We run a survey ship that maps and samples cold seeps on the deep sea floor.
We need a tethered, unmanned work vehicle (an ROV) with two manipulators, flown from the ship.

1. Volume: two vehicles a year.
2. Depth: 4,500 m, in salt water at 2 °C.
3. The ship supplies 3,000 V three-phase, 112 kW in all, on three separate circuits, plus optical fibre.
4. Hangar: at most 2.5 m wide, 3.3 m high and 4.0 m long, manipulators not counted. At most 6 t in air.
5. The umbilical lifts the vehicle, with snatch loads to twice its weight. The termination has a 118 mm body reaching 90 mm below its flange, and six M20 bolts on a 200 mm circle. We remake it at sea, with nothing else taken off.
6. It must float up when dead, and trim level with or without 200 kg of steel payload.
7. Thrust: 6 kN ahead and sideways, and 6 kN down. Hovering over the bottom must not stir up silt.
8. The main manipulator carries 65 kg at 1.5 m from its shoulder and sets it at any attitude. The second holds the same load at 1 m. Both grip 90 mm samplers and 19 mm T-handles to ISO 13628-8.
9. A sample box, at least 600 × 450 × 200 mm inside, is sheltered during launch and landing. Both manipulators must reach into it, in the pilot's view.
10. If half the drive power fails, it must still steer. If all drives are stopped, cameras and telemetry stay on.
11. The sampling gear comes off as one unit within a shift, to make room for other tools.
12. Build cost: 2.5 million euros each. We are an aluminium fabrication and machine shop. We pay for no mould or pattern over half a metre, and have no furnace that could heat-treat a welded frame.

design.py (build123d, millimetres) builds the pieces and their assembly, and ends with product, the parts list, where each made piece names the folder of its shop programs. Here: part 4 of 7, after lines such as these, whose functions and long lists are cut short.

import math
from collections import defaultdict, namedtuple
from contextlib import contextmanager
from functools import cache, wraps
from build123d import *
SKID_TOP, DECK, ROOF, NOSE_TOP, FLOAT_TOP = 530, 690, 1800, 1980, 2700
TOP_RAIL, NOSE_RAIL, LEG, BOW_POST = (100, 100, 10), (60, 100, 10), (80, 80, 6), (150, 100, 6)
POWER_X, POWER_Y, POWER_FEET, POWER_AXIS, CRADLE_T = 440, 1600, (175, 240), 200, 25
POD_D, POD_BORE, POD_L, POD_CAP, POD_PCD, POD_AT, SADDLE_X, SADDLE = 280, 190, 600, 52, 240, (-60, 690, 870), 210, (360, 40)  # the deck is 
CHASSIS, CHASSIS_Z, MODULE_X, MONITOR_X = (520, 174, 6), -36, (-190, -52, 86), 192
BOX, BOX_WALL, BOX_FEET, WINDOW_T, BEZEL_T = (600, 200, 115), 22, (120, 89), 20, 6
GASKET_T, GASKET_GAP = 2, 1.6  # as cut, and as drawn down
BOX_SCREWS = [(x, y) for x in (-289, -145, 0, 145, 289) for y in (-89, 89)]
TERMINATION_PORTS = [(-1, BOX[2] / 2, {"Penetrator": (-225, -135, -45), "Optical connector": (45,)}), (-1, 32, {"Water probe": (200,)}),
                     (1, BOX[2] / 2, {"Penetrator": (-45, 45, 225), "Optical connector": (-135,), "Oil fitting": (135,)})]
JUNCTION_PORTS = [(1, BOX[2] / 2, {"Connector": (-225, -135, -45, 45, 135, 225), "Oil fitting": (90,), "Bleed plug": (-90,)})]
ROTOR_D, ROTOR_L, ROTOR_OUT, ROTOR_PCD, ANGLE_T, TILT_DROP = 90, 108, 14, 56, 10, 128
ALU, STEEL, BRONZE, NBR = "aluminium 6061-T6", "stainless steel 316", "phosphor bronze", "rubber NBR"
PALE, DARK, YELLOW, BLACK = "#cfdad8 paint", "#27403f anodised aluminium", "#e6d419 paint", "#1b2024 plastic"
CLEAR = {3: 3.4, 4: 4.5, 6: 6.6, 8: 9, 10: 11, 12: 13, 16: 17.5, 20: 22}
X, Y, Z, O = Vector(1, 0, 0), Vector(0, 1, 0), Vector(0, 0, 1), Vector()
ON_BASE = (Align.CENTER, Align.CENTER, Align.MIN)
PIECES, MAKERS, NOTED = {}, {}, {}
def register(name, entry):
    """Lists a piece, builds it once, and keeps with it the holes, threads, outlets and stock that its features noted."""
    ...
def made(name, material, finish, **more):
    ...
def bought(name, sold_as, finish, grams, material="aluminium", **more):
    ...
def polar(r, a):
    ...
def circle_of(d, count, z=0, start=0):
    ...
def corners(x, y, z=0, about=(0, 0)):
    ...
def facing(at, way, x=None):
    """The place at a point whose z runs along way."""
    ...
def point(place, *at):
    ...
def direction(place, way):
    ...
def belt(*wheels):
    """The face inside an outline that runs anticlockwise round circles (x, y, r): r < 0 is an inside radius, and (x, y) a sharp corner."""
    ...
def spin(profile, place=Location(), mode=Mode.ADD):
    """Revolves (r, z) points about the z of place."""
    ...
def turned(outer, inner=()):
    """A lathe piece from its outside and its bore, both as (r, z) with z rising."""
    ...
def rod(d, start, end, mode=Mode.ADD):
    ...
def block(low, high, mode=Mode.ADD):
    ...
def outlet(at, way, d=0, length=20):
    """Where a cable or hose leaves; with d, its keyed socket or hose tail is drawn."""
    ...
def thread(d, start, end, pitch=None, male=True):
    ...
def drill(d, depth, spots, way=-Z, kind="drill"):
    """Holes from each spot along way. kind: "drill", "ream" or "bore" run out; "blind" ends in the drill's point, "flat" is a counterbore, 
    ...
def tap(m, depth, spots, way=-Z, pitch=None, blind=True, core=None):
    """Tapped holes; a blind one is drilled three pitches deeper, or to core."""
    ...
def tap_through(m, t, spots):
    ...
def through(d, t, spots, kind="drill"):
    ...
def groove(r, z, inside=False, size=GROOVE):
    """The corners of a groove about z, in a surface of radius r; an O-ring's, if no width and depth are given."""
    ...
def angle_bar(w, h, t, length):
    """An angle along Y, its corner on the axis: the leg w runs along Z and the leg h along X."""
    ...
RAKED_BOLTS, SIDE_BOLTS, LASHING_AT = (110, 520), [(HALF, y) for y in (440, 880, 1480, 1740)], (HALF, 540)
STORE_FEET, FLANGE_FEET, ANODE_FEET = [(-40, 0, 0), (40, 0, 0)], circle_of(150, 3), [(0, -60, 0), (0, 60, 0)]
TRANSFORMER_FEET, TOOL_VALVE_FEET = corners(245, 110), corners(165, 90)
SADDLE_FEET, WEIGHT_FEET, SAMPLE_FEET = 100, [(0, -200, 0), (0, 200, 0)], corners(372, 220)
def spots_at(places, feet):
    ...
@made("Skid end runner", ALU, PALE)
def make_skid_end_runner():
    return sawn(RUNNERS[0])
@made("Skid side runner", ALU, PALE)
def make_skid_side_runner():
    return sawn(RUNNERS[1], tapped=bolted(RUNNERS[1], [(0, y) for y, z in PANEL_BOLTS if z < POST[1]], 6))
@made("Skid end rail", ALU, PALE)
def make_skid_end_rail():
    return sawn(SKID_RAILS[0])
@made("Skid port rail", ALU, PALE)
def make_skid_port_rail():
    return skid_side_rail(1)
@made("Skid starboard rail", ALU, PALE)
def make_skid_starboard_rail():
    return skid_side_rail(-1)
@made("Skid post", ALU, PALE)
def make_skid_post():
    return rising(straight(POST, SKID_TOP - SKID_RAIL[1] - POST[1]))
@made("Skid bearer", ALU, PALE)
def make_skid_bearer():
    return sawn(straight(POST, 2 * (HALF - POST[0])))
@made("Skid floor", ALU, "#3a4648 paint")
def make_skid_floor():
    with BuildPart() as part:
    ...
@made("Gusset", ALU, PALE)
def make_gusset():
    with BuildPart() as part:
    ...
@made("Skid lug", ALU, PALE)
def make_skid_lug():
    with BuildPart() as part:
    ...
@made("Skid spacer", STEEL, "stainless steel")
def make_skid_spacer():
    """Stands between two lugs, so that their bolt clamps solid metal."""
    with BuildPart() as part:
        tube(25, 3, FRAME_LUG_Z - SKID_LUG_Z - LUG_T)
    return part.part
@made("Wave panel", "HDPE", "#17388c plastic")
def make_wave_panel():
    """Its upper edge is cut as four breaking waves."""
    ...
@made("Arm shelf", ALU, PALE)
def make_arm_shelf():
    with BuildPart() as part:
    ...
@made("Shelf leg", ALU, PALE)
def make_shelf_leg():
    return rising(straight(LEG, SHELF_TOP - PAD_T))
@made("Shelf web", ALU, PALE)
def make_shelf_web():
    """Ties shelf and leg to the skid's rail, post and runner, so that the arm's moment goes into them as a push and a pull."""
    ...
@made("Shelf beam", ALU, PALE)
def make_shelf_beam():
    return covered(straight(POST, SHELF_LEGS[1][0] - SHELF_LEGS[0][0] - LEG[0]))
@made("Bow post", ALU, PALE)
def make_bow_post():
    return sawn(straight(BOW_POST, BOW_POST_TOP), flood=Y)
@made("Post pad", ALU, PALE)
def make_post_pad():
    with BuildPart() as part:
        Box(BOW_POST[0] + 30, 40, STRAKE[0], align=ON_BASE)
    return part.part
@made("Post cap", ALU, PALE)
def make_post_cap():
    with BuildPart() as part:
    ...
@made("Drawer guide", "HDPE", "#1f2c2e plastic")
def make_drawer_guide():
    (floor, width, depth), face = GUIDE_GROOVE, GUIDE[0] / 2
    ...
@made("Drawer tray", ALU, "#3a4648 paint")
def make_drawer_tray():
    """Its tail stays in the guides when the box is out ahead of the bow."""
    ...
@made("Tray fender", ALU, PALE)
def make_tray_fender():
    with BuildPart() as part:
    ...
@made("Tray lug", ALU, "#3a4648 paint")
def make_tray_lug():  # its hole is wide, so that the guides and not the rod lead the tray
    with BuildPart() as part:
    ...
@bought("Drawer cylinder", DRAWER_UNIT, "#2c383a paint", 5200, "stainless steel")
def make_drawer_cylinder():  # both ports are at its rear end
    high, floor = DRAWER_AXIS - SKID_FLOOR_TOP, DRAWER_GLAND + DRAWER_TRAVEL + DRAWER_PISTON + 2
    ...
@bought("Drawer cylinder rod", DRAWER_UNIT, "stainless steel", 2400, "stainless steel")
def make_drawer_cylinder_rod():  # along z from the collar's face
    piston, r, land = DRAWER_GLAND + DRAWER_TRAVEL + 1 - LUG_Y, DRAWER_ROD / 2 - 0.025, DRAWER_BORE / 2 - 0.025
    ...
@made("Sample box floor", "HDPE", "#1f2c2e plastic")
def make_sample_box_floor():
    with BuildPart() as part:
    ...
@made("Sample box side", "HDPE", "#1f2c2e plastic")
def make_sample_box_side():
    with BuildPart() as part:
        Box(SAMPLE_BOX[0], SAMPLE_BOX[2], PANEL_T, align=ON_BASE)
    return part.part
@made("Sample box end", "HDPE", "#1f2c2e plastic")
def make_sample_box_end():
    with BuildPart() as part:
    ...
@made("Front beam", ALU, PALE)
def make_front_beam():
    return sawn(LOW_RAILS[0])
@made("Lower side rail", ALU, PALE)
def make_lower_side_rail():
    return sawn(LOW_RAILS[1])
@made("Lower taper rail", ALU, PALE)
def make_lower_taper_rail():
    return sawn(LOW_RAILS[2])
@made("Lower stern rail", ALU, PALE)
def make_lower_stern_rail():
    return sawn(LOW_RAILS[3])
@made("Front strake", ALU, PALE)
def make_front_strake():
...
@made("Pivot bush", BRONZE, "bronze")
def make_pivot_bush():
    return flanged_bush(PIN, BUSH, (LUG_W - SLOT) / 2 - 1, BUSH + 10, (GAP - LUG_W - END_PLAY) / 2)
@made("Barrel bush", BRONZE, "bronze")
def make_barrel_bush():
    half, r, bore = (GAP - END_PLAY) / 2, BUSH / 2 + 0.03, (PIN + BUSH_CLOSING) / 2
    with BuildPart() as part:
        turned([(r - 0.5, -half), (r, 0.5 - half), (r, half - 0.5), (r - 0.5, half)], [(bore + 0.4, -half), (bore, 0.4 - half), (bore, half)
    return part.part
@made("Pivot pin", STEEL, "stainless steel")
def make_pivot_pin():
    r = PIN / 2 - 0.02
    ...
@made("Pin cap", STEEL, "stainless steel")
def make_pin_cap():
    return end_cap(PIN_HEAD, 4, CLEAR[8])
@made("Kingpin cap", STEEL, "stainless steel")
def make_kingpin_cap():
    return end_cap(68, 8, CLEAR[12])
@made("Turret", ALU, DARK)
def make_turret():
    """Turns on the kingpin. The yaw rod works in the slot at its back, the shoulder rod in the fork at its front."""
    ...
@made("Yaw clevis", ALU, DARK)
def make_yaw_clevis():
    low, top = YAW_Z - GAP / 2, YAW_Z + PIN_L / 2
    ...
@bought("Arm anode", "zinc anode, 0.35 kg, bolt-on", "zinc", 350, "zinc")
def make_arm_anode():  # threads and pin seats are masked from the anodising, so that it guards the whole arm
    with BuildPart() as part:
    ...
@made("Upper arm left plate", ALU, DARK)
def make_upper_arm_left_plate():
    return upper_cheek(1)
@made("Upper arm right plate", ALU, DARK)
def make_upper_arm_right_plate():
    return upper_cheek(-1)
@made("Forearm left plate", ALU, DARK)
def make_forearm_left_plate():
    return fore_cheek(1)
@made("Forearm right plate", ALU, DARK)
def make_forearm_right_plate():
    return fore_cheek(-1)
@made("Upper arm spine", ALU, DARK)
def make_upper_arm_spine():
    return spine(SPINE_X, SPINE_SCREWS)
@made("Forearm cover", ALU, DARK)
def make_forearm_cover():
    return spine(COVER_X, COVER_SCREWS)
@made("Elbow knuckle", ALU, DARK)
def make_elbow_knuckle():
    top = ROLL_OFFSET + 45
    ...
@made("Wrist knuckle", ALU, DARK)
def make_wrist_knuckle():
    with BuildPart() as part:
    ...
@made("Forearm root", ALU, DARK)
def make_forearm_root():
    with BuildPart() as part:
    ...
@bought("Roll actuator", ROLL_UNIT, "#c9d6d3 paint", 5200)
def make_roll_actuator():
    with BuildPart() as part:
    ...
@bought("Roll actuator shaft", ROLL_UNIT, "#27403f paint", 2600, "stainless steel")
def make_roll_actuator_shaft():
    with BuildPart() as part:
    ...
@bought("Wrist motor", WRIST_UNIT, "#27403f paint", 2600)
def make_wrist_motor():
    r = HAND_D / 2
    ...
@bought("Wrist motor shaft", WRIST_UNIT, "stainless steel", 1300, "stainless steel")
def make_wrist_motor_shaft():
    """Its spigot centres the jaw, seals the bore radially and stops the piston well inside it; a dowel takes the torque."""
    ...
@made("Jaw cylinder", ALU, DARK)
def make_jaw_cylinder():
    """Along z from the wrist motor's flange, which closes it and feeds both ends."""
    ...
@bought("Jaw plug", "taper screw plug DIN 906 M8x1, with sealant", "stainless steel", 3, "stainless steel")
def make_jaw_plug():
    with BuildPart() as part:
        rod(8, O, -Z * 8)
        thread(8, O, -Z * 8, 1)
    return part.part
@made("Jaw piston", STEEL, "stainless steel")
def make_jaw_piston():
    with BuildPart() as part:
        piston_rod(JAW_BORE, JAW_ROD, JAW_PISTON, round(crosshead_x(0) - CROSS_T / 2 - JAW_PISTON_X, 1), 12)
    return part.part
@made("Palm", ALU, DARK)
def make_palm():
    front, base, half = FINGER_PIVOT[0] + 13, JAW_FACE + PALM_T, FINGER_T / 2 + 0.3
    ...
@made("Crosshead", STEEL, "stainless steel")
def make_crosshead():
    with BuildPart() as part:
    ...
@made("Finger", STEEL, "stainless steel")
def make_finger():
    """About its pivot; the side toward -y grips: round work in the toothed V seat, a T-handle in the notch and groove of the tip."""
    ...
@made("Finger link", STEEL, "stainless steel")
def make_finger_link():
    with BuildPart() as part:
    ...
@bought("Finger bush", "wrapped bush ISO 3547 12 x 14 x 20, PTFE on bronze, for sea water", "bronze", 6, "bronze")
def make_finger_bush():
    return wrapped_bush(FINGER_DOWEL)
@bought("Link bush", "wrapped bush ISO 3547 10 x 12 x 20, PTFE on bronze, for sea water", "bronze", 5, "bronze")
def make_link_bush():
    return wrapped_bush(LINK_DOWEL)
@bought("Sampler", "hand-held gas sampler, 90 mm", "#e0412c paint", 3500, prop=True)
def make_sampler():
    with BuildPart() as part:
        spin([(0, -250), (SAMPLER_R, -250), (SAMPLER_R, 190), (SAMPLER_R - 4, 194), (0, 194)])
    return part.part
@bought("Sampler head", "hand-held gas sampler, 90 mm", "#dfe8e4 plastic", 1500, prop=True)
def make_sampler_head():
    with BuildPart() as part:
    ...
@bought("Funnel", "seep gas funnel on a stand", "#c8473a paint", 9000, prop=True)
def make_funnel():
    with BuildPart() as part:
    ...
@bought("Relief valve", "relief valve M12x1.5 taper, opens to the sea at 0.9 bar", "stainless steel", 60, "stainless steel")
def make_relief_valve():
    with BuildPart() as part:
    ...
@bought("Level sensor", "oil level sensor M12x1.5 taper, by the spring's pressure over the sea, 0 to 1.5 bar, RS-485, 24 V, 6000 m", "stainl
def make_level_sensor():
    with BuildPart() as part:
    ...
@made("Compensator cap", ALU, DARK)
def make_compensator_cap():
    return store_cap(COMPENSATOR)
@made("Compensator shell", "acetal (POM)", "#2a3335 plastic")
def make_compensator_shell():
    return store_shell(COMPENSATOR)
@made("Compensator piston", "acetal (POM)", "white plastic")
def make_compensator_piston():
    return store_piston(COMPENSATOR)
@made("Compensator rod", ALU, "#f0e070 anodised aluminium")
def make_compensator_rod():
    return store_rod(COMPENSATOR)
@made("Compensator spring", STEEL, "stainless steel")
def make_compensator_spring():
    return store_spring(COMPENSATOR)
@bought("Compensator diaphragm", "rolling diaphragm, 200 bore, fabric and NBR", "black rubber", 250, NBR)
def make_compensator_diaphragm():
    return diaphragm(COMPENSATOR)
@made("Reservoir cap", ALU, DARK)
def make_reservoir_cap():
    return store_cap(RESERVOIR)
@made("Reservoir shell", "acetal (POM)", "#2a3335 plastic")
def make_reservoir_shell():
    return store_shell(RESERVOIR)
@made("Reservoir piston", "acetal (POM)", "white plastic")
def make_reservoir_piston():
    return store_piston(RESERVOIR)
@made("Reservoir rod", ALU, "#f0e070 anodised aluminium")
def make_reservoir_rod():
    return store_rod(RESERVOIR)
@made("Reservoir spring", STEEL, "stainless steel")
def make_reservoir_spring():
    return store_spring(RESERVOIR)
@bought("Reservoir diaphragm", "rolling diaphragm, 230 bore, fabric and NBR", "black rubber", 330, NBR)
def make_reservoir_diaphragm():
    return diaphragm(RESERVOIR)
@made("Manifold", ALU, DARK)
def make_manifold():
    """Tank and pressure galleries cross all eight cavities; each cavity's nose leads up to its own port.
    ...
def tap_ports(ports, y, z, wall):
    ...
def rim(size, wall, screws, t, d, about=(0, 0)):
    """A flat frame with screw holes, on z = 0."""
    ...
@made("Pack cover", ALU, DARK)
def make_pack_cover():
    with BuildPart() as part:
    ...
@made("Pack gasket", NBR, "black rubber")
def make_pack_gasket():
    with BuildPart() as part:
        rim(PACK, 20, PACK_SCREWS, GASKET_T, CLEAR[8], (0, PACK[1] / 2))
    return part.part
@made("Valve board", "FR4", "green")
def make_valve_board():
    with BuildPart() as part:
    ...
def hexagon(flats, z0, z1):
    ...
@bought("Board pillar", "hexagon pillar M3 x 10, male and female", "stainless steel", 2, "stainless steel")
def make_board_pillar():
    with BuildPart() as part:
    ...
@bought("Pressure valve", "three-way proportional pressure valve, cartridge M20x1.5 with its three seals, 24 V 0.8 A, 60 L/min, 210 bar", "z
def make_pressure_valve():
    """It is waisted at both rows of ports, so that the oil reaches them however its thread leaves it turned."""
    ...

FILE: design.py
@bought("Hose fitting", "straight hose fitting M20x1.5, 315 bar", "stainless steel", 90, "stainless steel")
def make_hose_fitting():
    with BuildPart() as part:
        hexagon(24, 0, 12)
        spin([(0, -12), (10, -12), (10, 30), (0, 30)])
        rod(12, -Z * 12, Z * 30, Mode.SUBTRACT)
        outlet(Z * 30, Z)
        thread(20, O, -Z * 12, 1.5)
    return part.part


@bought("Elbow fitting", "stud adaptor M27x2 with swivel elbow for 3/4 inch hose, 250 bar", "stainless steel", 290, "stainless steel")
def make_elbow_fitting():
    with BuildPart() as part:
        hexagon(32, 0, 12)
        rod(27, -Z * 16, Z * 42)
        outlet((4, 0, 28), X, 24, 60)
        rod(19, -Z * 16, Z * 36, Mode.SUBTRACT)
        rod(18, Z * 28, (64, 0, 28), Mode.SUBTRACT)
        thread(27, O, -Z * 16, 2)
    return part.part


@bought("Oil fitting", "hose fitting M12x1.5 taper for compensation and drain hose", "stainless steel", 25, "stainless steel")
def make_oil_fitting():
    with BuildPart() as part:
        hexagon(14, 1, 8)
        rod(12, -Z * 9, Z * 22)
        rod(7, -Z * 9, Z * 22, Mode.SUBTRACT)
        thread(12, O, -Z * 9, 1.5)
        outlet(Z * 22, Z)
    return part.part


@bought("Bleed plug", "taper hexagon plug DIN 909 M12x1.5, to fill and bleed", "stainless steel", 12, "stainless steel")
def make_bleed_plug():
    with BuildPart() as part:
        hexagon(9, 1, 8)
        rod(12, -Z * 9, Z * 1)
        thread(12, O, -Z * 9, 1.5)
    return part.part


@bought("Penetrator", "subsea power penetrator M25x1.5 with cable gland, three phases and earth, 3.6 kV 40 A", "black rubber", 420, "stainless steel")
def make_penetrator():
    with BuildPart() as part:
        hexagon(36, 0, 12)
        spin([(0, -20), (12.5, -20), (12.5, 12), (17, 12), (17, 40), (12, 55), (0, 55)])
        thread(25, O, -Z * 20, 1.5)
        outlet(Z * 55, Z)
    return part.part


def bulkhead_plug(inside):
    with BuildPart() as part:
        hexagon(22, 0, 9)
        spin([(0, -inside), (8, -inside), (8, 9), (12, 9), (12, 38), (7, 50), (0, 50)])
        thread(16, O, -Z * 14, 1.5)
        outlet(Z * 50, Z)
    return part.part


@bought("Connector", "keyed subsea bulkhead connector M16x1.5 with its plug, 600 V 20 A, 600 bar", "black rubber", 120, "stainless steel")
def make_connector():
    return bulkhead_plug(14)


@bought("Optical connector", "keyed subsea fibre-optic bulkhead connector M16x1.5 with its plug, two single-mode fibres, 600 bar", "#d8b020 plastic", 140, "stainless steel")
def make_optical_connector():
    return bulkhead_plug(14)


@bought("Water probe", "water-in-oil alarm probe M16x1.5 with its plug, RS-485, 24 V, 600 bar", "black rubber", 130, "stainless steel")
def make_water_probe():
    return bulkhead_plug(BOX_WALL + 6)


# ---------------------------------------------------------------- oil-filled boxes, their lid or window toward +z
STRIP_SCREWS, BOX_EARTH, LID_BLEED = (-230, 230), Vector(266, 0, 20), Vector(200, 0, WINDOW_T)


def box_body(ports):
    length, high, deep = BOX
    with BuildPart() as part:
        with BuildSketch():
            RectangleRounded(length, high, 10)
        extrude(amount=deep)
        with BuildSketch(Plane.XY.offset(deep)):
            RectangleRounded(length - 2 * BOX_WALL, high - 2 * BOX_WALL, 12)
        extrude(amount=20 - deep, mode=Mode.SUBTRACT)
        tap(6, 16, [(x, y, deep) for x, y in BOX_SCREWS])
        tap(10, 18, corners(*BOX_FEET), Z)
        tap(6, 12, [*[(x, 0, 20) for x in STRIP_SCREWS], BOX_EARTH])
        for wall, z, places in ports:
            tap_ports(places, wall * high / 2, z, BOX_WALL)
    return part.part


@made("Termination box body", ALU, DARK)
def make_termination_box_body():
    return box_body(TERMINATION_PORTS)


@made("Junction box body", ALU, DARK)
def make_junction_box_body():
    return box_body(JUNCTION_PORTS)


@made("Box gasket", NBR, "black rubber")
def make_box_gasket():
    with BuildPart() as part:
        rim(BOX, BOX_WALL, BOX_SCREWS, GASKET_T, CLEAR[6])
    return part.part


@made("Termination box lid", ALU, DARK)
def make_termination_box_lid():  # the box lies on its back, and is bled through its lid
    with BuildPart() as part:
        with BuildSketch():
            RectangleRounded(BOX[0], BOX[1], 10)
        extrude(amount=WINDOW_T)
        through(CLEAR[6], WINDOW_T, BOX_SCREWS)
        tap(12, WINDOW_T, [LID_BLEED], pitch=1.5, blind=False)
    return part.part


@made("Box window", "acrylic", "clear")
def make_box_window():
    with BuildPart() as part:
        with BuildSketch():
            RectangleRounded(BOX[0], BOX[1], 10)
        extrude(amount=WINDOW_T)
        through(8, WINDOW_T, BOX_SCREWS)
    return part.part


@made("Box bezel", ALU, PALE)
def make_box_bezel():
    with BuildPart() as part:
        rim(BOX, BOX_WALL, BOX_SCREWS, BEZEL_T, CLEAR[6])
    return part.part


@bought("Terminal strip", "terminal strip, 24 ways, 3.6 kV 30 A in oil", "#9a8a4a plastic", 900, "PA6")
def make_terminal_strip():
    with BuildPart() as part:
        block((-245, -45, 0), (245, 45, 6))
        for k in range(12):
            block((36 * k - 214, -40, 6), (36 * k - 182, 40, 50))
        through(CLEAR[6], 6, [(x, 0) for x in STRIP_SCREWS])
    return part.part


EARTH_WASHER, EARTH_LUG = (6.4, 11, 0.7), (6.4, 12, 0.8)
LUG_BARREL = Vector(-11, 0, 10)


@bought("Toothed washer M6", "serrated lock washer M6, DIN 6798 A, A4", "stainless steel", 0.4, STEEL)
def make_toothed_washer_m6():  # its teeth bite through the anodising; they are left off
    return plain_ring(*EARTH_WASHER)


@bought("Earth lug", "crimp ring terminal M6 for 2.5 mm2, tinned copper, barrel bent up", "tin", 2, "copper")
def make_earth_lug():
    hole, outside, t = EARTH_LUG
    with BuildPart() as part:
        rod(outside, O, Z * t)
        block((LUG_BARREL.X, -2.5, 0), (0, 2.5, t))
        rod(5, X * LUG_BARREL.X, LUG_BARREL)
        through(hole, t, [O])
    return part.part


# ---------------------------------------------------------------- electronics housing, along z
POD_SPIGOT, CHASSIS_BOLTS, MONITOR_FEET = 24, (-45, 45), corners(24, 60)[::3]
POD_PLUGS = [polar(80, 10 + 32 * k) for k in range(6)] + [Vector(22, 24), Vector(-22, 24)]  # 44 apart, for fingers; the last is optical
POD_EARTH, POD_VENT, POD_RINGS = Vector(0, 52, POD_CAP + POD_SPIGOT), Vector(0, -64), (POD_CAP + 8, POD_CAP + 17)
# Under the chassis hang the instruments' power switch and the leak sensor; their leads come up through its edges
SWITCH_X, SWITCH_FEET, LEAK_X, LEAK_FEET = 86, [(-40, 75, 0), (40, -75, 0)], 230, [(0, -22, 0), (0, 22, 0)]
LEAD_HOLE, LEAD_HOLES = 14, [(156, -76), (156, 76), (-10, 76)]


@made("Housing tube", ALU, DARK)
def make_housing_tube():
    r, bore, half = POD_D / 2, POD_BORE / 2, POD_L / 2
    mouth = [(bore + 2.5, -half), (bore + 1, 3 - half), (bore + 1, 30 - half), (bore, 32 - half)]
    with BuildPart() as part:
        turned([(r - 1, -half), (r, 1 - half), (r, half - 1), (r - 1, half)], mouth + [(x, -z) for x, z in mouth[::-1]])
        for end in (1, -1):
            tap(8, 20, circle_of(POD_PCD, 6, end * half), -Z * end)
    return part.part


def housing_cap():
    """Its outer face on z = 0, the spigot upward, with two O-rings in series."""
    r, land = POD_D / 2, POD_BORE / 2 + 0.95
    turned([(r - 4, 0), (r, 4), (r, POD_CAP), (land, POD_CAP), *[p for z in POD_RINGS for p in groove(land, z)], (land, POD_CAP + POD_SPIGOT - 1), (land - 1, POD_CAP + POD_SPIGOT)])
    drill(CLEAR[8], POD_CAP, circle_of(POD_PCD, 6), Z)


@made("Housing blind cap", ALU, DARK)
def make_housing_blind_cap():
    with BuildPart() as part:
        housing_cap()
    return part.part


@made("Housing connector cap", ALU, DARK)
def make_housing_connector_cap():
    with BuildPart() as part:
        housing_cap()
        tap(16, 17, [*POD_PLUGS, POD_VENT], Z, 1.5, core=21)
        drill(10, POD_CAP + POD_SPIGOT, [*POD_PLUGS, POD_VENT], Z)
        tap(6, 12, [POD_EARTH])
        tap(6, 14, [(x * 1.5, CHASSIS_Z + 28, POD_CAP + POD_SPIGOT) for x in CHASSIS_BOLTS])
    return part.part


@bought("Vent valve", "subsea relief valve M16x1.5 with face O-ring and vacuum-test port, opens outward at 0.7 bar, holds 600 bar inward", "stainless steel", 110, "stainless steel")
def make_vent_valve():
    """The housing is evacuated through it to prove its seals before a dive, and is vented by it before a cap is undone."""
    with BuildPart() as part:
        hexagon(24, 0, 10)
        spin([(0, -14), (8, -14), (8, 10), (11, 10), (11, 24), (9, 26), (0, 26)])
        thread(16, O, -Z * 14, 1.5)
    return part.part


def under_chassis(x):
    return Pos(x, 0) * Rot(180, 0, 0)


@made("Chassis", ALU, "aluminium")
def make_chassis():
    """Its edges lie just clear of the bore, which catches it in a knock."""
    with BuildPart() as part:
        with BuildSketch():
            RectangleRounded(CHASSIS[0], CHASSIS[1], 6)
        extrude(amount=CHASSIS[2])
        tap_through(4, CHASSIS[2], [p for x in MODULE_X for p in corners(60, 60, about=(x, 0))[::3]] + spots_at([(MONITOR_X, 0)], MONITOR_FEET))
        tap_through(4, CHASSIS[2], [point(under_chassis(x), p) for x, feet in ((SWITCH_X, SWITCH_FEET), (LEAK_X, LEAK_FEET)) for p in feet])
        tap_through(6, CHASSIS[2], [(CHASSIS[0] / 2 - 12, y) for y in CHASSIS_BOLTS])
        through(LEAD_HOLE, CHASSIS[2], LEAD_HOLES)
    return part.part


@bought("Cable bush", "push-in cable bush for a 14 hole, bore 12, nylon", "black plastic", 0.4, "PA6")
def make_cable_bush():
    bore, seat = LEAD_HOLE / 2 - 1, LEAD_HOLE / 2 + 0.02
    with BuildPart() as part:
        spin([(bore, -CHASSIS[2]), (seat, -CHASSIS[2]), (seat, 0), (bore + 2, 0), (bore + 2, 1), (bore, 1)])
    return part.part


@made("Chassis angle", ALU, "aluminium")
def make_chassis_angle():
    with BuildPart() as part:
        angle_bar(30, 40, 5, CHASSIS[1])
        drill(CLEAR[6], 5, [(0, y * 1.5, 22) for y in CHASSIS_BOLTS], X)
        drill(CLEAR[6], 5, [(28, y, 0) for y in CHASSIS_BOLTS], Z)
    return part.part


def module(high, decks):
    with BuildPart() as part:
        block((-67, -67, 0), (67, 67, 3))
        for k in range(decks):
            block((-52, -50, 8 + k * high / decks), (52, 50, (k + 1) * high / decks))
        block((-44, -42, 3), (44, 42, high - 2))
        through(CLEAR[4], 3, corners(60, 60)[::3])
    return part.part


@bought("Power supply", "AC-DC power supply 230 V to 24 V, 1000 W, with input fuse and five fused outputs", "aluminium", 1600)
def make_power_supply():
    return module(70, 1)


@bought("Computer", "PC/104 control computer with RS-485 and analogue cards, 24 V 20 W", "#1f6b3a plastic", 600, "FR4")
def make_computer():
    return module(84, 4)


@bought("Multiplexer", "fibre-optic video and data multiplexer, 24 V 15 W", "#1f6b3a plastic", 450, "FR4")
def make_multiplexer():
    return module(60, 3)


@bought("Insulation monitor", "insulation monitor for 230 V AC with a 30 mA earth-fault trip and relay for the lamps, RS-485", "#b9bcb8 plastic", 450, "PC")
def make_insulation_monitor():
    with BuildPart() as part:
        block((-33, -67, 0), (33, 67, 3))
        block((-30, -50, 3), (30, 50, 36))
        through(CLEAR[4], 3, MONITOR_FEET)
    return part.part


@bought("Instrument switch", "solid-state power switch, 24 V 10 A, twelve isolated channels, each with its own electronic fuse of 0.5 to 3 A, RS-485", "#1f6b3a plastic", 350, "FR4")
def make_instrument_switch():
    with BuildPart() as part:
        block((-55, -82, 0), (55, 82, 3))
        block((-50, -45, 3), (50, 45, 30))
        through(CLEAR[4], 3, SWITCH_FEET)
    return part.part


@bought("Leak sensor", "leak, pressure and humidity sensor, 24 V, RS-485", "#1f6b3a plastic", 40, "FR4")
def make_leak_sensor():
    """Its two prongs end 2 over the lowest line of the bore."""
    with BuildPart() as part:
        block((-10, -30, 0), (10, 30, 3))
        block((-10, -14, 3), (10, 14, 36))
        for y in (-5, 5):
            rod(3, (0, y, 36), (0, y, POD_BORE / 2 + CHASSIS_Z - 2))
        through(CLEAR[4], 3, LEAK_FEET)
    return part.part


SADDLE_H, SADDLE_BOLT = POD_AT[2] - DECK, POD_D / 2 + 20


@made("Saddle", "HDPE", "#d8e0dc plastic")
def make_saddle():
    with BuildPart() as part:
        with BuildSketch():
            with Locations((0, -SADDLE_H / 2 - 1)):
                Rectangle(SADDLE[0], SADDLE_H - 2)
            Circle(POD_D / 2, mode=Mode.SUBTRACT)
        extrude(amount=SADDLE[1])
        tap(10, 30, [(x, -SADDLE_H, SADDLE[1] / 2) for x in (-SADDLE_FEET, SADDLE_FEET)], Y)
        tap(12, 36, [(x, -2, SADDLE[1] / 2) for x in (-SADDLE_BOLT, SADDLE_BOLT)], -Y)
    return part.part


@made("Saddle clamp", "HDPE", "#d8e0dc plastic")
def make_saddle_clamp():
    with BuildPart() as part:
        with BuildSketch():
            add(belt((-SADDLE[0] / 2, 2), (SADDLE[0] / 2, 2), (SADDLE[0] / 2, 100), (135, 120, -20), (50, 140, 25), (-50, 140, 25), (-135, 120, -20), (-SADDLE[0] / 2, 100)))
            Circle(POD_D / 2, mode=Mode.SUBTRACT)
        extrude(amount=SADDLE[1])
        drill(CLEAR[12], 98, [(x, 100, SADDLE[1] / 2) for x in (-SADDLE_BOLT, SADDLE_BOLT)], -Y)
    return part.part


# ---------------------------------------------------------------- bought machinery on the decks
ALONG_Y = Rot(-90, 0, 0)


PUMP_MOTOR, SPLINE_L = "oil-filled subsea induction motor, 3000 V, 55 kW, 3000 rpm, pump pad SAE C", 56
PUMP_PILOT, PUMP_BOLTS = (127, 12), [Vector(x, 0) for x in (-90.5, 90.5)]  # two-bolt flange SAE J744 C
PUMP_71, PUMP_45 = "variable axial-piston pump 71 cm3/rev, 206 bar, SAE C, with power limiter and two-level relief", "variable axial-piston pump 45 cm3/rev, 210 bar, SAE C, with two-level relief"


def spline(play, mode=Mode.ADD):
    """The pump's drive spline, SAE C with 14 teeth, from its flange into the motor."""
    teeth = [polar(r + play, 360 * (k + share) / 14) for k in range(14) for r, share in ((13.5, 0), (15.8, 0.15), (15.8, 0.5), (13.5, 0.65))]
    add(Solid.extrude(Face(Wire.make_polygon(teeth)), -Z * (SPLINE_L + 20 * play)), mode=mode)


@bought("Pump motor shaft", PUMP_MOTOR, "steel", 50000, "steel")
def make_pump_motor_shaft():
    """With its rotor, along -z from the pump's flange."""
    with BuildPart() as part:
        spin([(0, -619.9), (29.95, -619.9), (29.95, -539.9), (79.95, -539.9), (79.95, -100.1), (29.95, -100.1), (29.95, -PUMP_PILOT[1] - 2), (0, -PUMP_PILOT[1] - 2)])
        spline(0.05, Mode.SUBTRACT)
    return part.part


def pump_shaft():
    with BuildPart() as part:
        spin([(0, -PUMP_PILOT[1]), (19.95, -PUMP_PILOT[1]), (19.95, 40.1), (54.95, 40.1), (54.95, 149.9), (0, 149.9)])
        spline(0)
    return part.part


@bought("Large pump shaft", PUMP_71, "steel", 9000, "steel")
def make_large_pump_shaft():
    return pump_shaft()


@bought("Small pump shaft", PUMP_45, "steel", 7000, "steel")
def make_small_pump_shaft():
    return pump_shaft()


@bought("Pump motor", PUMP_MOTOR, "#2c383a paint", 215000, "steel")
def make_pump_motor():
    ribs = [p for y in range(-170, 170, 34) for p in ((158, y), (170, y + 4), (170, y + 16), (158, y + 20))]
    pilot, floor = PUMP_PILOT[0] / 2, PUMP_PILOT[1] - 329
    pad = [(30, floor), (pilot, floor), (pilot, -328), (pilot + 1, -330)]
    with BuildPart() as part:
        spin([(0, 290), (30, 290), (30, 210), (80, 210), (80, -230), (30, -230), *pad, (175, -330), (175, -300), (158, -300), *ribs, (158, 300), (175, 300), (175, 330), (130, 370), (0, 370)], Pos(0, 0, POWER_AXIS) * ALONG_Y)
        for y in (-POWER_FEET[1], POWER_FEET[1]):
            block((-POWER_FEET[0] - 25, y - 30, 0), (POWER_FEET[0] + 25, y + 30, 22))
            block((-120, y - 30, 22), (120, y + 30, 110))
        outlet((0, 235, POWER_AXIS + 154), Z, 90, 60)
        outlet((0, 370, POWER_AXIS + 80), Y, 20)
        through(CLEAR[16], 22, corners(*POWER_FEET))
        tap(16, 26, [(p.X, -330, POWER_AXIS) for p in PUMP_BOLTS], Y)
    return part.part


def pump(high, length):
    """Its outlets: inlet, pressure port, the solenoid, two case drains, and two small ports into the inlet."""
    land, deep, half = PUMP_PILOT[0] / 2 - 0.03, PUMP_PILOT[1], 70
    with BuildPart() as part:
        with BuildSketch():
            add(belt((PUMP_BOLTS[1].X, 0, 17), (0, 0, 76), (PUMP_BOLTS[0].X, 0, 17), (0, 0, 76)))
        extrude(amount=22)
        with BuildSketch(Plane.XY.offset(22)):
            RectangleRounded(2 * half, high, 25)
        extrude(amount=length - 22)
        spin([(0, -deep), (land - 0.7, -deep), (land, 0.7 - deep), *groove(land, -deep / 2), (land, 0), (0, 0)])
        spin([(0, 150), (55, 150), (55, 40), (20, 40), (20, -deep), (0, -deep)], mode=Mode.SUBTRACT)
        block((-40, 60, 70), (40, high / 2 + 40, length - 80))
        through(CLEAR[16], 22, PUMP_BOLTS)
        for x in (-1, 1):
            outlet((x * 28, high / 2, length - 45), Y, 40)
        outlet((0, high / 2 + 40, 110), Y, 24)
        for x in (-1, 1):
            outlet((x * half, 45, 90), X * x, 16, 12)
        for x in (-1, 1):
            outlet((x * 30, 20, length), Z, 26)
            tap(16, 14, [(x * 30, 20, length + 20)], pitch=1.5)
    return part.part


@bought("Large pump", PUMP_71, "#2c383a paint", 43000, "steel")
def make_large_pump():
    return pump(200, 290)


@bought("Small pump", PUMP_45, "#2c383a paint", 31000, "steel")
def make_small_pump():
    return pump(180, 250)


def footed_box(size, feet):
    with BuildSketch() as foot:
        RectangleRounded(2 * feet[-1].X + 36, size[1], 10)
    extrude(foot.sketch, 12)
    with BuildSketch() as body:
        RectangleRounded(size[0], size[1] - 16, 20)
    extrude(body.sketch, size[2] - 16)
    with BuildSketch(Plane.XY.offset(size[2] - 16)) as lid:
        RectangleRounded(size[0] + 16, size[1], 26)
    extrude(lid.sketch, 16)
    through(CLEAR[10], 12, feet)


@bought("Transformer", "oil-filled subsea transformer 3000 V to 230 V, 10 kVA, with a 16 A secondary fuse", "#2c383a paint", 150000, "steel")
def make_transformer():
    with BuildPart() as part:
        footed_box((440, 290, 350), TRANSFORMER_FEET)
        for x in (-90, 0, 90):
            outlet((x, -70, 350), Z, 36)
    return part.part


@bought("Tool valve box", "servo valve pack, 16 stations with relief and locking valves and RS-485 controller, 24 V, 206 bar", "#8fa9a6 paint", 48000)
def make_tool_valve_box():
    with BuildPart() as part:
        footed_box((280, 230, 260), TOOL_VALVE_FEET)
        for y, z in [(y, z) for z in (200, 130) for y in (-60, 0, 60)]:
            outlet((140, y, z), X, 30)
        for x in (-20, 80):
            outlet((x, -107, 70), -Y, 46)
        outlet((80, 107, 70), Y, 24)
    return part.part


def canister(profile, *outlets, ports=()):
    """A round instrument on a flange with three bolt holes."""
    with BuildPart() as part:
        spin([(0, 0), (88, 0), (88, 12), *profile])
        through(CLEAR[10], 12, FLANGE_FEET)
        for at, way, d in outlets:
            outlet(at, way, d)
        for (at, way, _), m in zip(outlets, ports):
            tap(m, 14, [Vector(at) + way * 20], -way, 1.5)
    return part.part


FILTER_TOP, FILTER_PORTS, TAIL_D, FILTER_THREADS = 372, ((-32, 0), (20, 24), (20, -24)), 34, (26, 26, 16)


@bought("Filter", "pressure filter, one inlet and two outlets behind its check valve, 250 L/min, 10 micron, 210 bar", "#b7c6c3 paint", 14000)
def make_filter():
    """The first port is the inlet."""
    return canister([(48, 12), (48, 270), (60, 276), (60, FILTER_TOP - 4), (56, FILTER_TOP), (0, FILTER_TOP)], *[((x, y, FILTER_TOP), Z, TAIL_D) for x, y in FILTER_PORTS], ports=FILTER_THREADS)


@bought("Blanking plug", "taper hexagon plug DIN 909 M16x1.5, with sealant", "stainless steel", 25, "stainless steel")
def make_blanking_plug():
    with BuildPart() as part:
        hexagon(10, 1, 9)
        rod(FILTER_THREADS[2], -Z * 10, Z * 1)
        thread(FILTER_THREADS[2], O, -Z * 10, 1.5)
    return part.part


@bought("Inertial unit", "fibre-optic inertial navigation unit with depth sensor, 24 V 20 W, 6000 m", "titanium", 14000, "titanium")
def make_inertial_unit():
    return canister([(60, 12), (60, 280), (50, 290), (0, 290)], ((-20, 0, 290), Z, 22), ((20, 0, 290), Z, 22))


@bought("Doppler log", "Doppler velocity log 600 kHz, 24 V 10 W, 6000 m", "#2a4f8a plastic", 6000, "titanium")
def make_doppler_log():
    return canister([(54, 12), (54, 150), (62, 160), (62, 205), (30, 225), (0, 225)], ((0, 53, 60), Y, 22))


@bought("Anode", "zinc anode, 2 kg, bolt-on", "zinc", 2000, "zinc")
def make_anode():
    with BuildPart() as part:
        with BuildSketch():
            RectangleRounded(60, 170, 20)
        extrude(amount=30)
        drill(26, 18, [Vector(p) + Z * 30 for p in ANODE_FEET], kind="flat")
        through(CLEAR[10], 30, ANODE_FEET)
    return part.part


@bought("Trim weight", "lead trim weight, 25 kg", "#4a5052 paint", 25000, "lead")
def make_trim_weight():
    with BuildPart() as part:
        with BuildSketch():
            RectangleRounded(100, 460, 15)
        extrude(amount=48)
        through(CLEAR[12] + 1, 48, WEIGHT_FEET)
    return part.part


# ---------------------------------------------------------------- lamps, cameras and sonar: they look toward -y, their foot on z = 0
FORWARD = Rot(90, 0, 0)
LAMPS = {"Flood lamp": (76, 100, 100, 125), "LED lamp": (46, 70, 65, 70), "Camera": (52, 75, 100, 130)}  # radius, height of the axis, back, front


def instrument(name):
    r, high, back, front = LAMPS[name]
    with BuildPart() as part:
        spin([(0, -back), (r - 20, -back), (r - 8, 12 - back), (r - 8, -22), (r - 2, -22), (r - 2, 22), (r - 8, 22), (r - 8, front - 48), (r, front - 40), (r, front), (r - 10, front), (r - 10, front - 12), (0, front - 12)], Pos(0, 0, high) * FORWARD)
        block((-14, -30, 0), (14, 30, high - r + 14))
        outlet(*(((9 - r, 55, high), -X) if name == "Flood lamp" else ((0, back, high), Y)), 20, 14)
        tap(8, 14, mount_holes(0, 0), Z)
    return part.part


def port_glass(name):
    r, high, back, front = LAMPS[name]
    with BuildPart() as part:
        rod(2 * r - 20, (0, 12 - front, high), (0, 2 - front, high))
        if name == "LED lamp":
            for lens in (O, *circle_of(r, 6)):
                spin([(0, 0), (9, 0), (7, 1.8), (0, 1.8)], facing((lens.X, 2 - front, high + lens.Y), -Y))
    return part.part


FLOOD_UNIT, LED_UNIT, CAMERA_UNIT = "subsea flood lamp with clamp foot, 230 V 400 W, 6000 m", "subsea LED lamp with clamp foot, 230 V 100 W, 6000 m", "subsea zoom camera with clamp foot, 24 V 12 W, 6000 m"


@bought("Flood lamp", FLOOD_UNIT, "#6d7a80 paint", 5500)
def make_flood_lamp():
    """Three cooling ribs stand round its back, and six screws hold its bezel."""
    r, high, back, front = LAMPS["Flood lamp"]
    with BuildPart() as part:
        add(instrument("Flood lamp"))
        for y in (70, 77, 84):
            rod(2 * r, (0, y, high), (0, y + 3, high))
        for at in circle_of(2 * r - 10, 6):
            rod(7, (at.X, -front, high + at.Y), (at.X, -front - 3, high + at.Y))
    return part.part


@bought("Flood lamp glass", FLOOD_UNIT, "#f4f6e8 plastic", 350, "glass")
def make_flood_lamp_glass():
    return port_glass("Flood lamp")


@bought("LED lamp", LED_UNIT, "#20292c paint", 1300)
def make_led_lamp():
    return instrument("LED lamp")


@bought("LED lamp glass", LED_UNIT, "#f4f6e8 plastic", 100, "glass")
def make_led_lamp_glass():
    return port_glass("LED lamp")


@bought("Camera", CAMERA_UNIT, "#3d4b4e paint", 3400, "titanium")
def make_camera():
    return instrument("Camera")


@bought("Camera glass", CAMERA_UNIT, "clear", 140, "glass")
def make_camera_glass():
    return port_glass("Camera")


@bought("Imaging sonar", "forward-looking multibeam sonar, 24 V 30 W, 6000 m", "#20292c plastic", 9000)
def make_imaging_sonar():
    with BuildPart() as part:
        with BuildSketch(Plane.YZ):
            with Locations((-10, 60)):
                RectangleRounded(130, 84, 25)
        extrude(amount=225, both=True)
        block((-14, -30, 0), (14, 30, 25))
        block((-140, -78, 44), (140, -70, 76))  # the transducer's window
        for side in (1, -1):  # each end cap has its seam and two screws
            block((side * 160 - 1, -76, 18), (side * 160 + 1, -73, 102), Mode.SUBTRACT)
            for z in (49, 71):
                rod(10, (side * 195, -70, z), (side * 195, -79, z))
        outlet((225, 0, 60), X, 20, 14)
        tap(8, 14, mount_holes(0, 0), Z)
    return part.part


SONAR_UNIT = "scanning obstacle sonar, 24 V 15 W, 6000 m"


@bought("Sonar", SONAR_UNIT, "#5d7f88 paint", 8000)
def make_sonar():
    return canister([(50, 12), (50, 130), (62, 140), (62, 230), (50, 240), (50, 330), (64, 340), (64, 400), (45, 420), (0, 420)], ((0, -49, 80), -Y, 20))


@bought("Sonar boot", SONAR_UNIT, "#dbe7ee plastic", 1200, "TPU")
def make_sonar_boot():
    with BuildPart() as part:
        Cylinder(58, 185, align=ON_BASE)
        fillet(part.faces().sort_by(Axis.Z)[-1].edges(), 35)
    return part.part


@bought("Acoustic beacon", "acoustic positioning beacon, 24 V, 6000 m", "#3b5a55 paint", 1800)
def make_acoustic_beacon():
    r, high = 28, 230
    with BuildPart() as part:
        spin([(0, 0), (32, 0), (32, 22), (r, 26), (r, high - 60), (r - 6, high - 56), (r - 6, high - 8), (r - 14, high), (0, high)])
        outlet(Z * high, Z)
        tap(8, 14, mount_holes(0, 0), Z)
    return part.part


STROBE_STAND, STROBE_FEET = (90, 90), [(-34, 0, 0), (34, 0, 0)]

@made("Strobe stand", ALU, DARK)
def make_strobe_stand():  # it is the nut of an aft tie rod, and holds the strobe over the float's top
    d, high = STROBE_STAND
    with BuildPart() as part:
        Cylinder(d / 2, high, align=ON_BASE)
        tap(20, 42, [O], Z)
        tap(8, 20, [Vector(p) + Z * high for p in STROBE_FEET])
    NOTED.update(saw=dict(axis="Z", section=dict(type="round", d=d), start=0, end=high))
    return part.part


@bought("Strobe", "recovery strobe and radio beacon with its own cells and a helical aerial, 6000 m", "#4a5566 paint", 1100)
def make_strobe():  # surfaced, its flasher stands 170 to 220 out of the sea
    with BuildPart() as part:
        spin([(0, 0), (STROBE_STAND[0] / 2, 0), (STROBE_STAND[0] / 2, 8), (22, 8), (22, 150), (16, 154), (16, 196), (7, 204), (7, 260), (4, 264), (0, 264)])
        through(CLEAR[8], 8, STROBE_FEET)
    return part.part


BRACKETS = {"Short drop": (110, 60, 80), "Long drop": (200, 60, 80), "Lamp stand": (130, 110, 150)}  # height, flange, length


def bracket(name):
    """A channel along y, from z = 0 up; its holes lie on x = 0."""
    high, flange, length = BRACKETS[name]
    back = -flange / 2 - 4
    with BuildPart() as part:
        block((back, -length / 2, 0), (back + flange, length / 2, high))
        block((back + 8, -length, 8), (back + 2 * flange, length, high - 8), Mode.SUBTRACT)
        drill(CLEAR[8], 8, mount_holes(0, 0), Z)
        drill(CLEAR[8], 8, [p + Z * high for p in mount_holes(0, 0)])
    NOTED.update(saw=dict(axis="Y", centre=(back, 0, high / 2), section=dict(type="channel", w=high, h=flange, wall=8), start=-length / 2, end=length / 2, mitres=(0, 0)))
    return part.part


@made("Short drop", ALU, DARK)
def make_short_drop():
    return bracket("Short drop")


@made("Long drop", ALU, DARK)
def make_long_drop():
    return bracket("Long drop")


@made("Lamp stand", ALU, "#1b2024 anodised aluminium")
def make_lamp_stand():
    return bracket("Lamp stand")


ROTOR_UNIT, ROTOR_SCREWS = "hydraulic rotary actuator, 200 deg, 40 N m at 60 bar, with locking valve and potentiometer", circle_of(ROTOR_PCD, 4, start=45)
ROTOR_END = ROTOR_L + ROTOR_OUT
TILT_BACK, CRADLE_DROP, CRADLE_X = -ROTOR_END / 2 - 5, 85, (10, -115)


@bought("Camera actuator", ROTOR_UNIT, "#3a2f3c paint", 1900)
def make_camera_actuator():
    with BuildPart() as part:
        spin([(0, 0), (ROTOR_D / 2 - 2, 0), (ROTOR_D / 2, 2), (ROTOR_D / 2, ROTOR_L), (18, ROTOR_L), (18, 30), (0, 30)])
        tap(8, 16, ROTOR_SCREWS, Z)
        outlet((0, ROTOR_D / 2, 70), Y)
    return part.part


@bought("Camera actuator shaft", ROTOR_UNIT, "stainless steel", 800, "stainless steel")
def make_camera_actuator_shaft():
    with BuildPart() as part:
        spin([(0, 30.1), (17.95, 30.1), (17.95, ROTOR_L + 0.1), (38, ROTOR_L + 0.1), (38, ROTOR_END), (0, ROTOR_END)])
        tap(8, ROTOR_OUT - 0.1, [p + Z * ROTOR_END for p in ROTOR_SCREWS], blind=False)
    return part.part


@made("Pan bracket", ALU, DARK)
def make_pan_bracket():
    """Drawn upside down: its corner on the origin, the leg that hangs along z."""
    with BuildPart() as part:
        angle_bar(TILT_DROP + 42, 120, ANGLE_T, 80)
        drill(CLEAR[8], ANGLE_T, [p + X * (ANGLE_T - TILT_BACK) for p in ROTOR_SCREWS], Z)
        drill(CLEAR[8], ANGLE_T, [(0, p.X, TILT_DROP + p.Y) for p in ROTOR_SCREWS], X)
    return part.part


@made("Camera cradle", ALU, "#9fb3b0 anodised aluminium")
def make_camera_cradle():
    """Its corner on the origin; the floor runs under the tilt actuator, along x."""
    corner = TILT_BACK + ROTOR_END + ANGLE_T
    with BuildPart() as part:
        angle_bar(CRADLE_DROP + 40, 210, ANGLE_T, 80)
        drill(CLEAR[8], ANGLE_T, [(0, p.X, CRADLE_DROP + p.Y) for p in ROTOR_SCREWS], X)
        drill(CLEAR[8], ANGLE_T, [p for x in CRADLE_X for p in mount_holes(corner - x, 0)], Z)
    return part.part


# ---------------------------------------------------------------- standard parts
HEX = {8: (13, 5.3), 10: (16, 6.4), 12: (18, 7.5), 16: (24, 10), 20: (30, 12.5)}
SOCKET_HEAD, BUTTON_HEAD = {3: 5.5, 4: 7, 6: 10, 8: 13, 10: 16, 12: 18}, {6: (10.5, 3.3), 8: (14, 4.4)}
LOCK_NUT = {16: (14.8, 19.6), 20: (18, 24)}
WASHER = {8: (8.4, 16, 1.6), 10: (10.5, 20, 2), 12: (13, 24, 2.5), 16: (17, 30, 3)}
BROAD_WASHER = {6: (6.4, 18, 1.6), 8: (8.4, 24, 2), 10: (10.5, 30, 2.5)}


def standard_part(kind, d, length):
    with BuildPart() as part:
        if kind == "Screw":
            Cylinder(SOCKET_HEAD[d] / 2, d, align=ON_BASE)
            add(Solid.extrude(Face(Wire.make_polygon(circle_of(0.9 * d, 6, d))), -Z * (d / 2)), mode=Mode.SUBTRACT)
        elif kind == "Bolt":
            hexagon(HEX[d][0], 0, HEX[d][1])
        elif kind == "Button screw":
            r, high = BUTTON_HEAD[d][0] / 2, BUTTON_HEAD[d][1]
            spin([(0, 0), (r, 0), (r, 0.15 * high), (0.85 * r, 0.5 * high), (0.4 * r, high), (0, high)])
        elif kind == "Nut":
            hexagon(HEX[d][0], 0, LOCK_NUT[d][0])
            Cylinder(0.42 * HEX[d][0], LOCK_NUT[d][1], align=ON_BASE)
            Cylinder(d / 2, 4 * d, mode=Mode.SUBTRACT)
        elif kind == "Washer":
            add(plain_ring(*WASHER[d]))
        elif kind == "Dowel":
            spin([(0, 0), (0.4 * d, 0), (d / 2, d / 10), (d / 2, length - d / 10), (0.4 * d, length), (0, length)])
        elif kind == "O-ring":
            Torus((d + length) / 2, length / 2)
        if kind in ("Screw", "Bolt", "Button screw", "Tie rod"):
            rod(d, O, -Z * length)
    return part.part


def washer_screw(kind, d, length, washers=WASHER, dry=False):
    """The name of a screw that is sold with its washer rolled on. Its origin is under the head."""
    _, outside, t = washers[d]
    name = f"{kind} M{d}x{length} with washer" + ", thread lock" * (not dry)
    if name not in PIECES:
        @bought(name, f"{kind.lower()} M{d}x{length} with captive washer {outside} x {t:g}, DIN 6900, A4", "stainless steel", round(0.006 * (d * d * (length + 2 * d) + outside ** 2 * t)), STEEL)
        def make():
            with BuildPart() as part:
                add(standard_part(kind, d, length))
                rod(outside, O, -Z * t)
                thread(d, -Z * t, -Z * length)
            return part.part
    return name


def standard(kind, d, length=0, dry=False):
    """The name of a catalogue part; all metal ones are A4 stainless. Screws get thread lock, but for those that go in dry: into a lock nut, into polyethylene, through acrylic or polycarbonate, or as an earth."""
    norm = {"Screw": "ISO4762", "Bolt": "ISO4017", "Button screw": "ISO7380", "Nut": "ISO7040", "Washer": "ISO7089", "Tie rod": "ROD", "Dowel": "ISO2338", "O-ring": "ORING"}[kind]
    size = ("" if kind in ("Dowel", "O-ring") else "M") + f"{d:g}" + (f"x{length:g}" if length else "")
    name = f"{kind} {size}" + ", thread lock" * (kind in ("Screw", "Bolt", "Button screw") and not dry)
    if name not in PIECES:
        looks = dict(material=NBR, finish="black rubber") if kind == "O-ring" else dict(material=STEEL, finish="stainless steel")
        register(name, dict(bought=f"{norm} {size}", **looks))(lambda: standard_part(kind, d, length))
    return name


# ---------------------------------------------------------------- assembly, in the order of the work
PLACES, BODIES, JOINS, JOINTS, LOOPS, DRIVES, TOOLS, ORDER = defaultdict(list), defaultdict(list, frame=[]), [], [], [], [], [], []
BENCH, SIDES = [ORDER], {1: "port", -1: "starboard"}


def step(copies, way, travel):
    moves = {"path": [tuple(Vector(m)) for m in way]} if isinstance(way, list) else {"from": tuple(Vector(way).normalized()), "travel": travel}
    BENCH[-1].append({"put": copies, **(moves if BENCH[-1] else {})})


def copy_of(name, place, body="frame"):
    PLACES[name].append(place)
    BODIES[body].append(f"{name}-{len(PLACES[name])}")
    return BODIES[body][-1]


def put(name, place, way=Z, travel=300, body="frame", **joins):
    """Adds one copy, which comes from way; joins name what it is welded, glued or pressed to."""
    copy = copy_of(name, place, body)
    step([copy], way, travel)
    JOINS.extend([copy, other, kind] for kind, others in joins.items() for other in ([others] if isinstance(others, str) else others))
    return copy


def put_unit(parts, place, way=Z, travel=300):
    """The parts of one bought unit, as (name, body)."""
    copies = [copy_of(name, place, body) for name, body in parts]
    step(copies, way, travel)
    return copies


def fasten(name, place, spots, way=Z, body="frame", travel=None, then=()):
    """Screws, nuts or fittings at spots of place, their heads toward way; then: the further moves of their way in."""
    copies = [copy_of(name, place * facing(s, way), body) for s in spots]
    out, travel = direction(place, way), travel or round(5 - MAKERS[name]().bounding_box().min.Z) + 15
    step(copies, [out * travel, *then] if then else out, travel)
    return copies


@contextmanager
def group(name, way=Z, travel=300):
    BENCH.append([])
    yield
    steps = BENCH.pop()
    ORDER.append({"group": name, "steps": steps}) if len(BENCH) == 1 else GROUPS.append({"group": name, "steps": steps})
    if len(BENCH) == 1:
        ORDER[-1:-1] = GROUPS
        GROUPS.clear()
    step(["@" + name], way, travel)


GROUPS = []


def sided(place, side, t=0):
    """A port piece's place, or that of the same piece turned over on the starboard side; t: a plate's thickness."""
    if side > 0:
        return place
    flip = lambda v: Vector(-v.X, v.Y, v.Z)
    return facing(flip(point(place, 0, 0, t)), -flip(direction(place, Z)), flip(direction(place, X)))


def level(z):
    return Plane.XY.offset(z)


def upright(x, y, z):
    return facing((x, y, z), Y, Z)


def joint(name, kind, on, moves, place, axis, span=None, **more):
    JOINTS.append({"name": name, "type": kind, "on": on, "moves": moves, "at": tuple(place.position), "axis": tuple(direction(place, axis)), **({"range": [round(v, 2) for v in span]} if span else {}), **more})


def drive(name, by, rated, peak, speed, brake=True):
    DRIVES.append({"joint": name, "by": by, "rated": rated, "peak": peak, "speed": speed, "brake": brake})


def weld_ring(names, members, z):
    """A closed ring of rails: the front one, the two sides in turn, the last one aft."""
    rails = {(0, s): first for first in [put(names[0], members[0].place(level(z)))] for s in SIDES}
    for k in range(1, len(names) - 1):
        for s in SIDES:
            name = names[k][s] if isinstance(names[k], dict) else names[k]
            rails[k, s] = put(name, sided(members[k].place(level(z)), s), X * s if k == 1 else Z, weld=rails[k - 1, s])
    rails["aft"] = put(names[-1], members[len(names) - 1].place(level(z)), Y, weld=[rails[len(names) - 2, s] for s in SIDES])
    return rails


def lashing_place(side):
    return facing((side * LASHING_AT[0], LASHING_AT[1], ROOF - TOP_RAIL[1] / 2), X * side, Y * side)
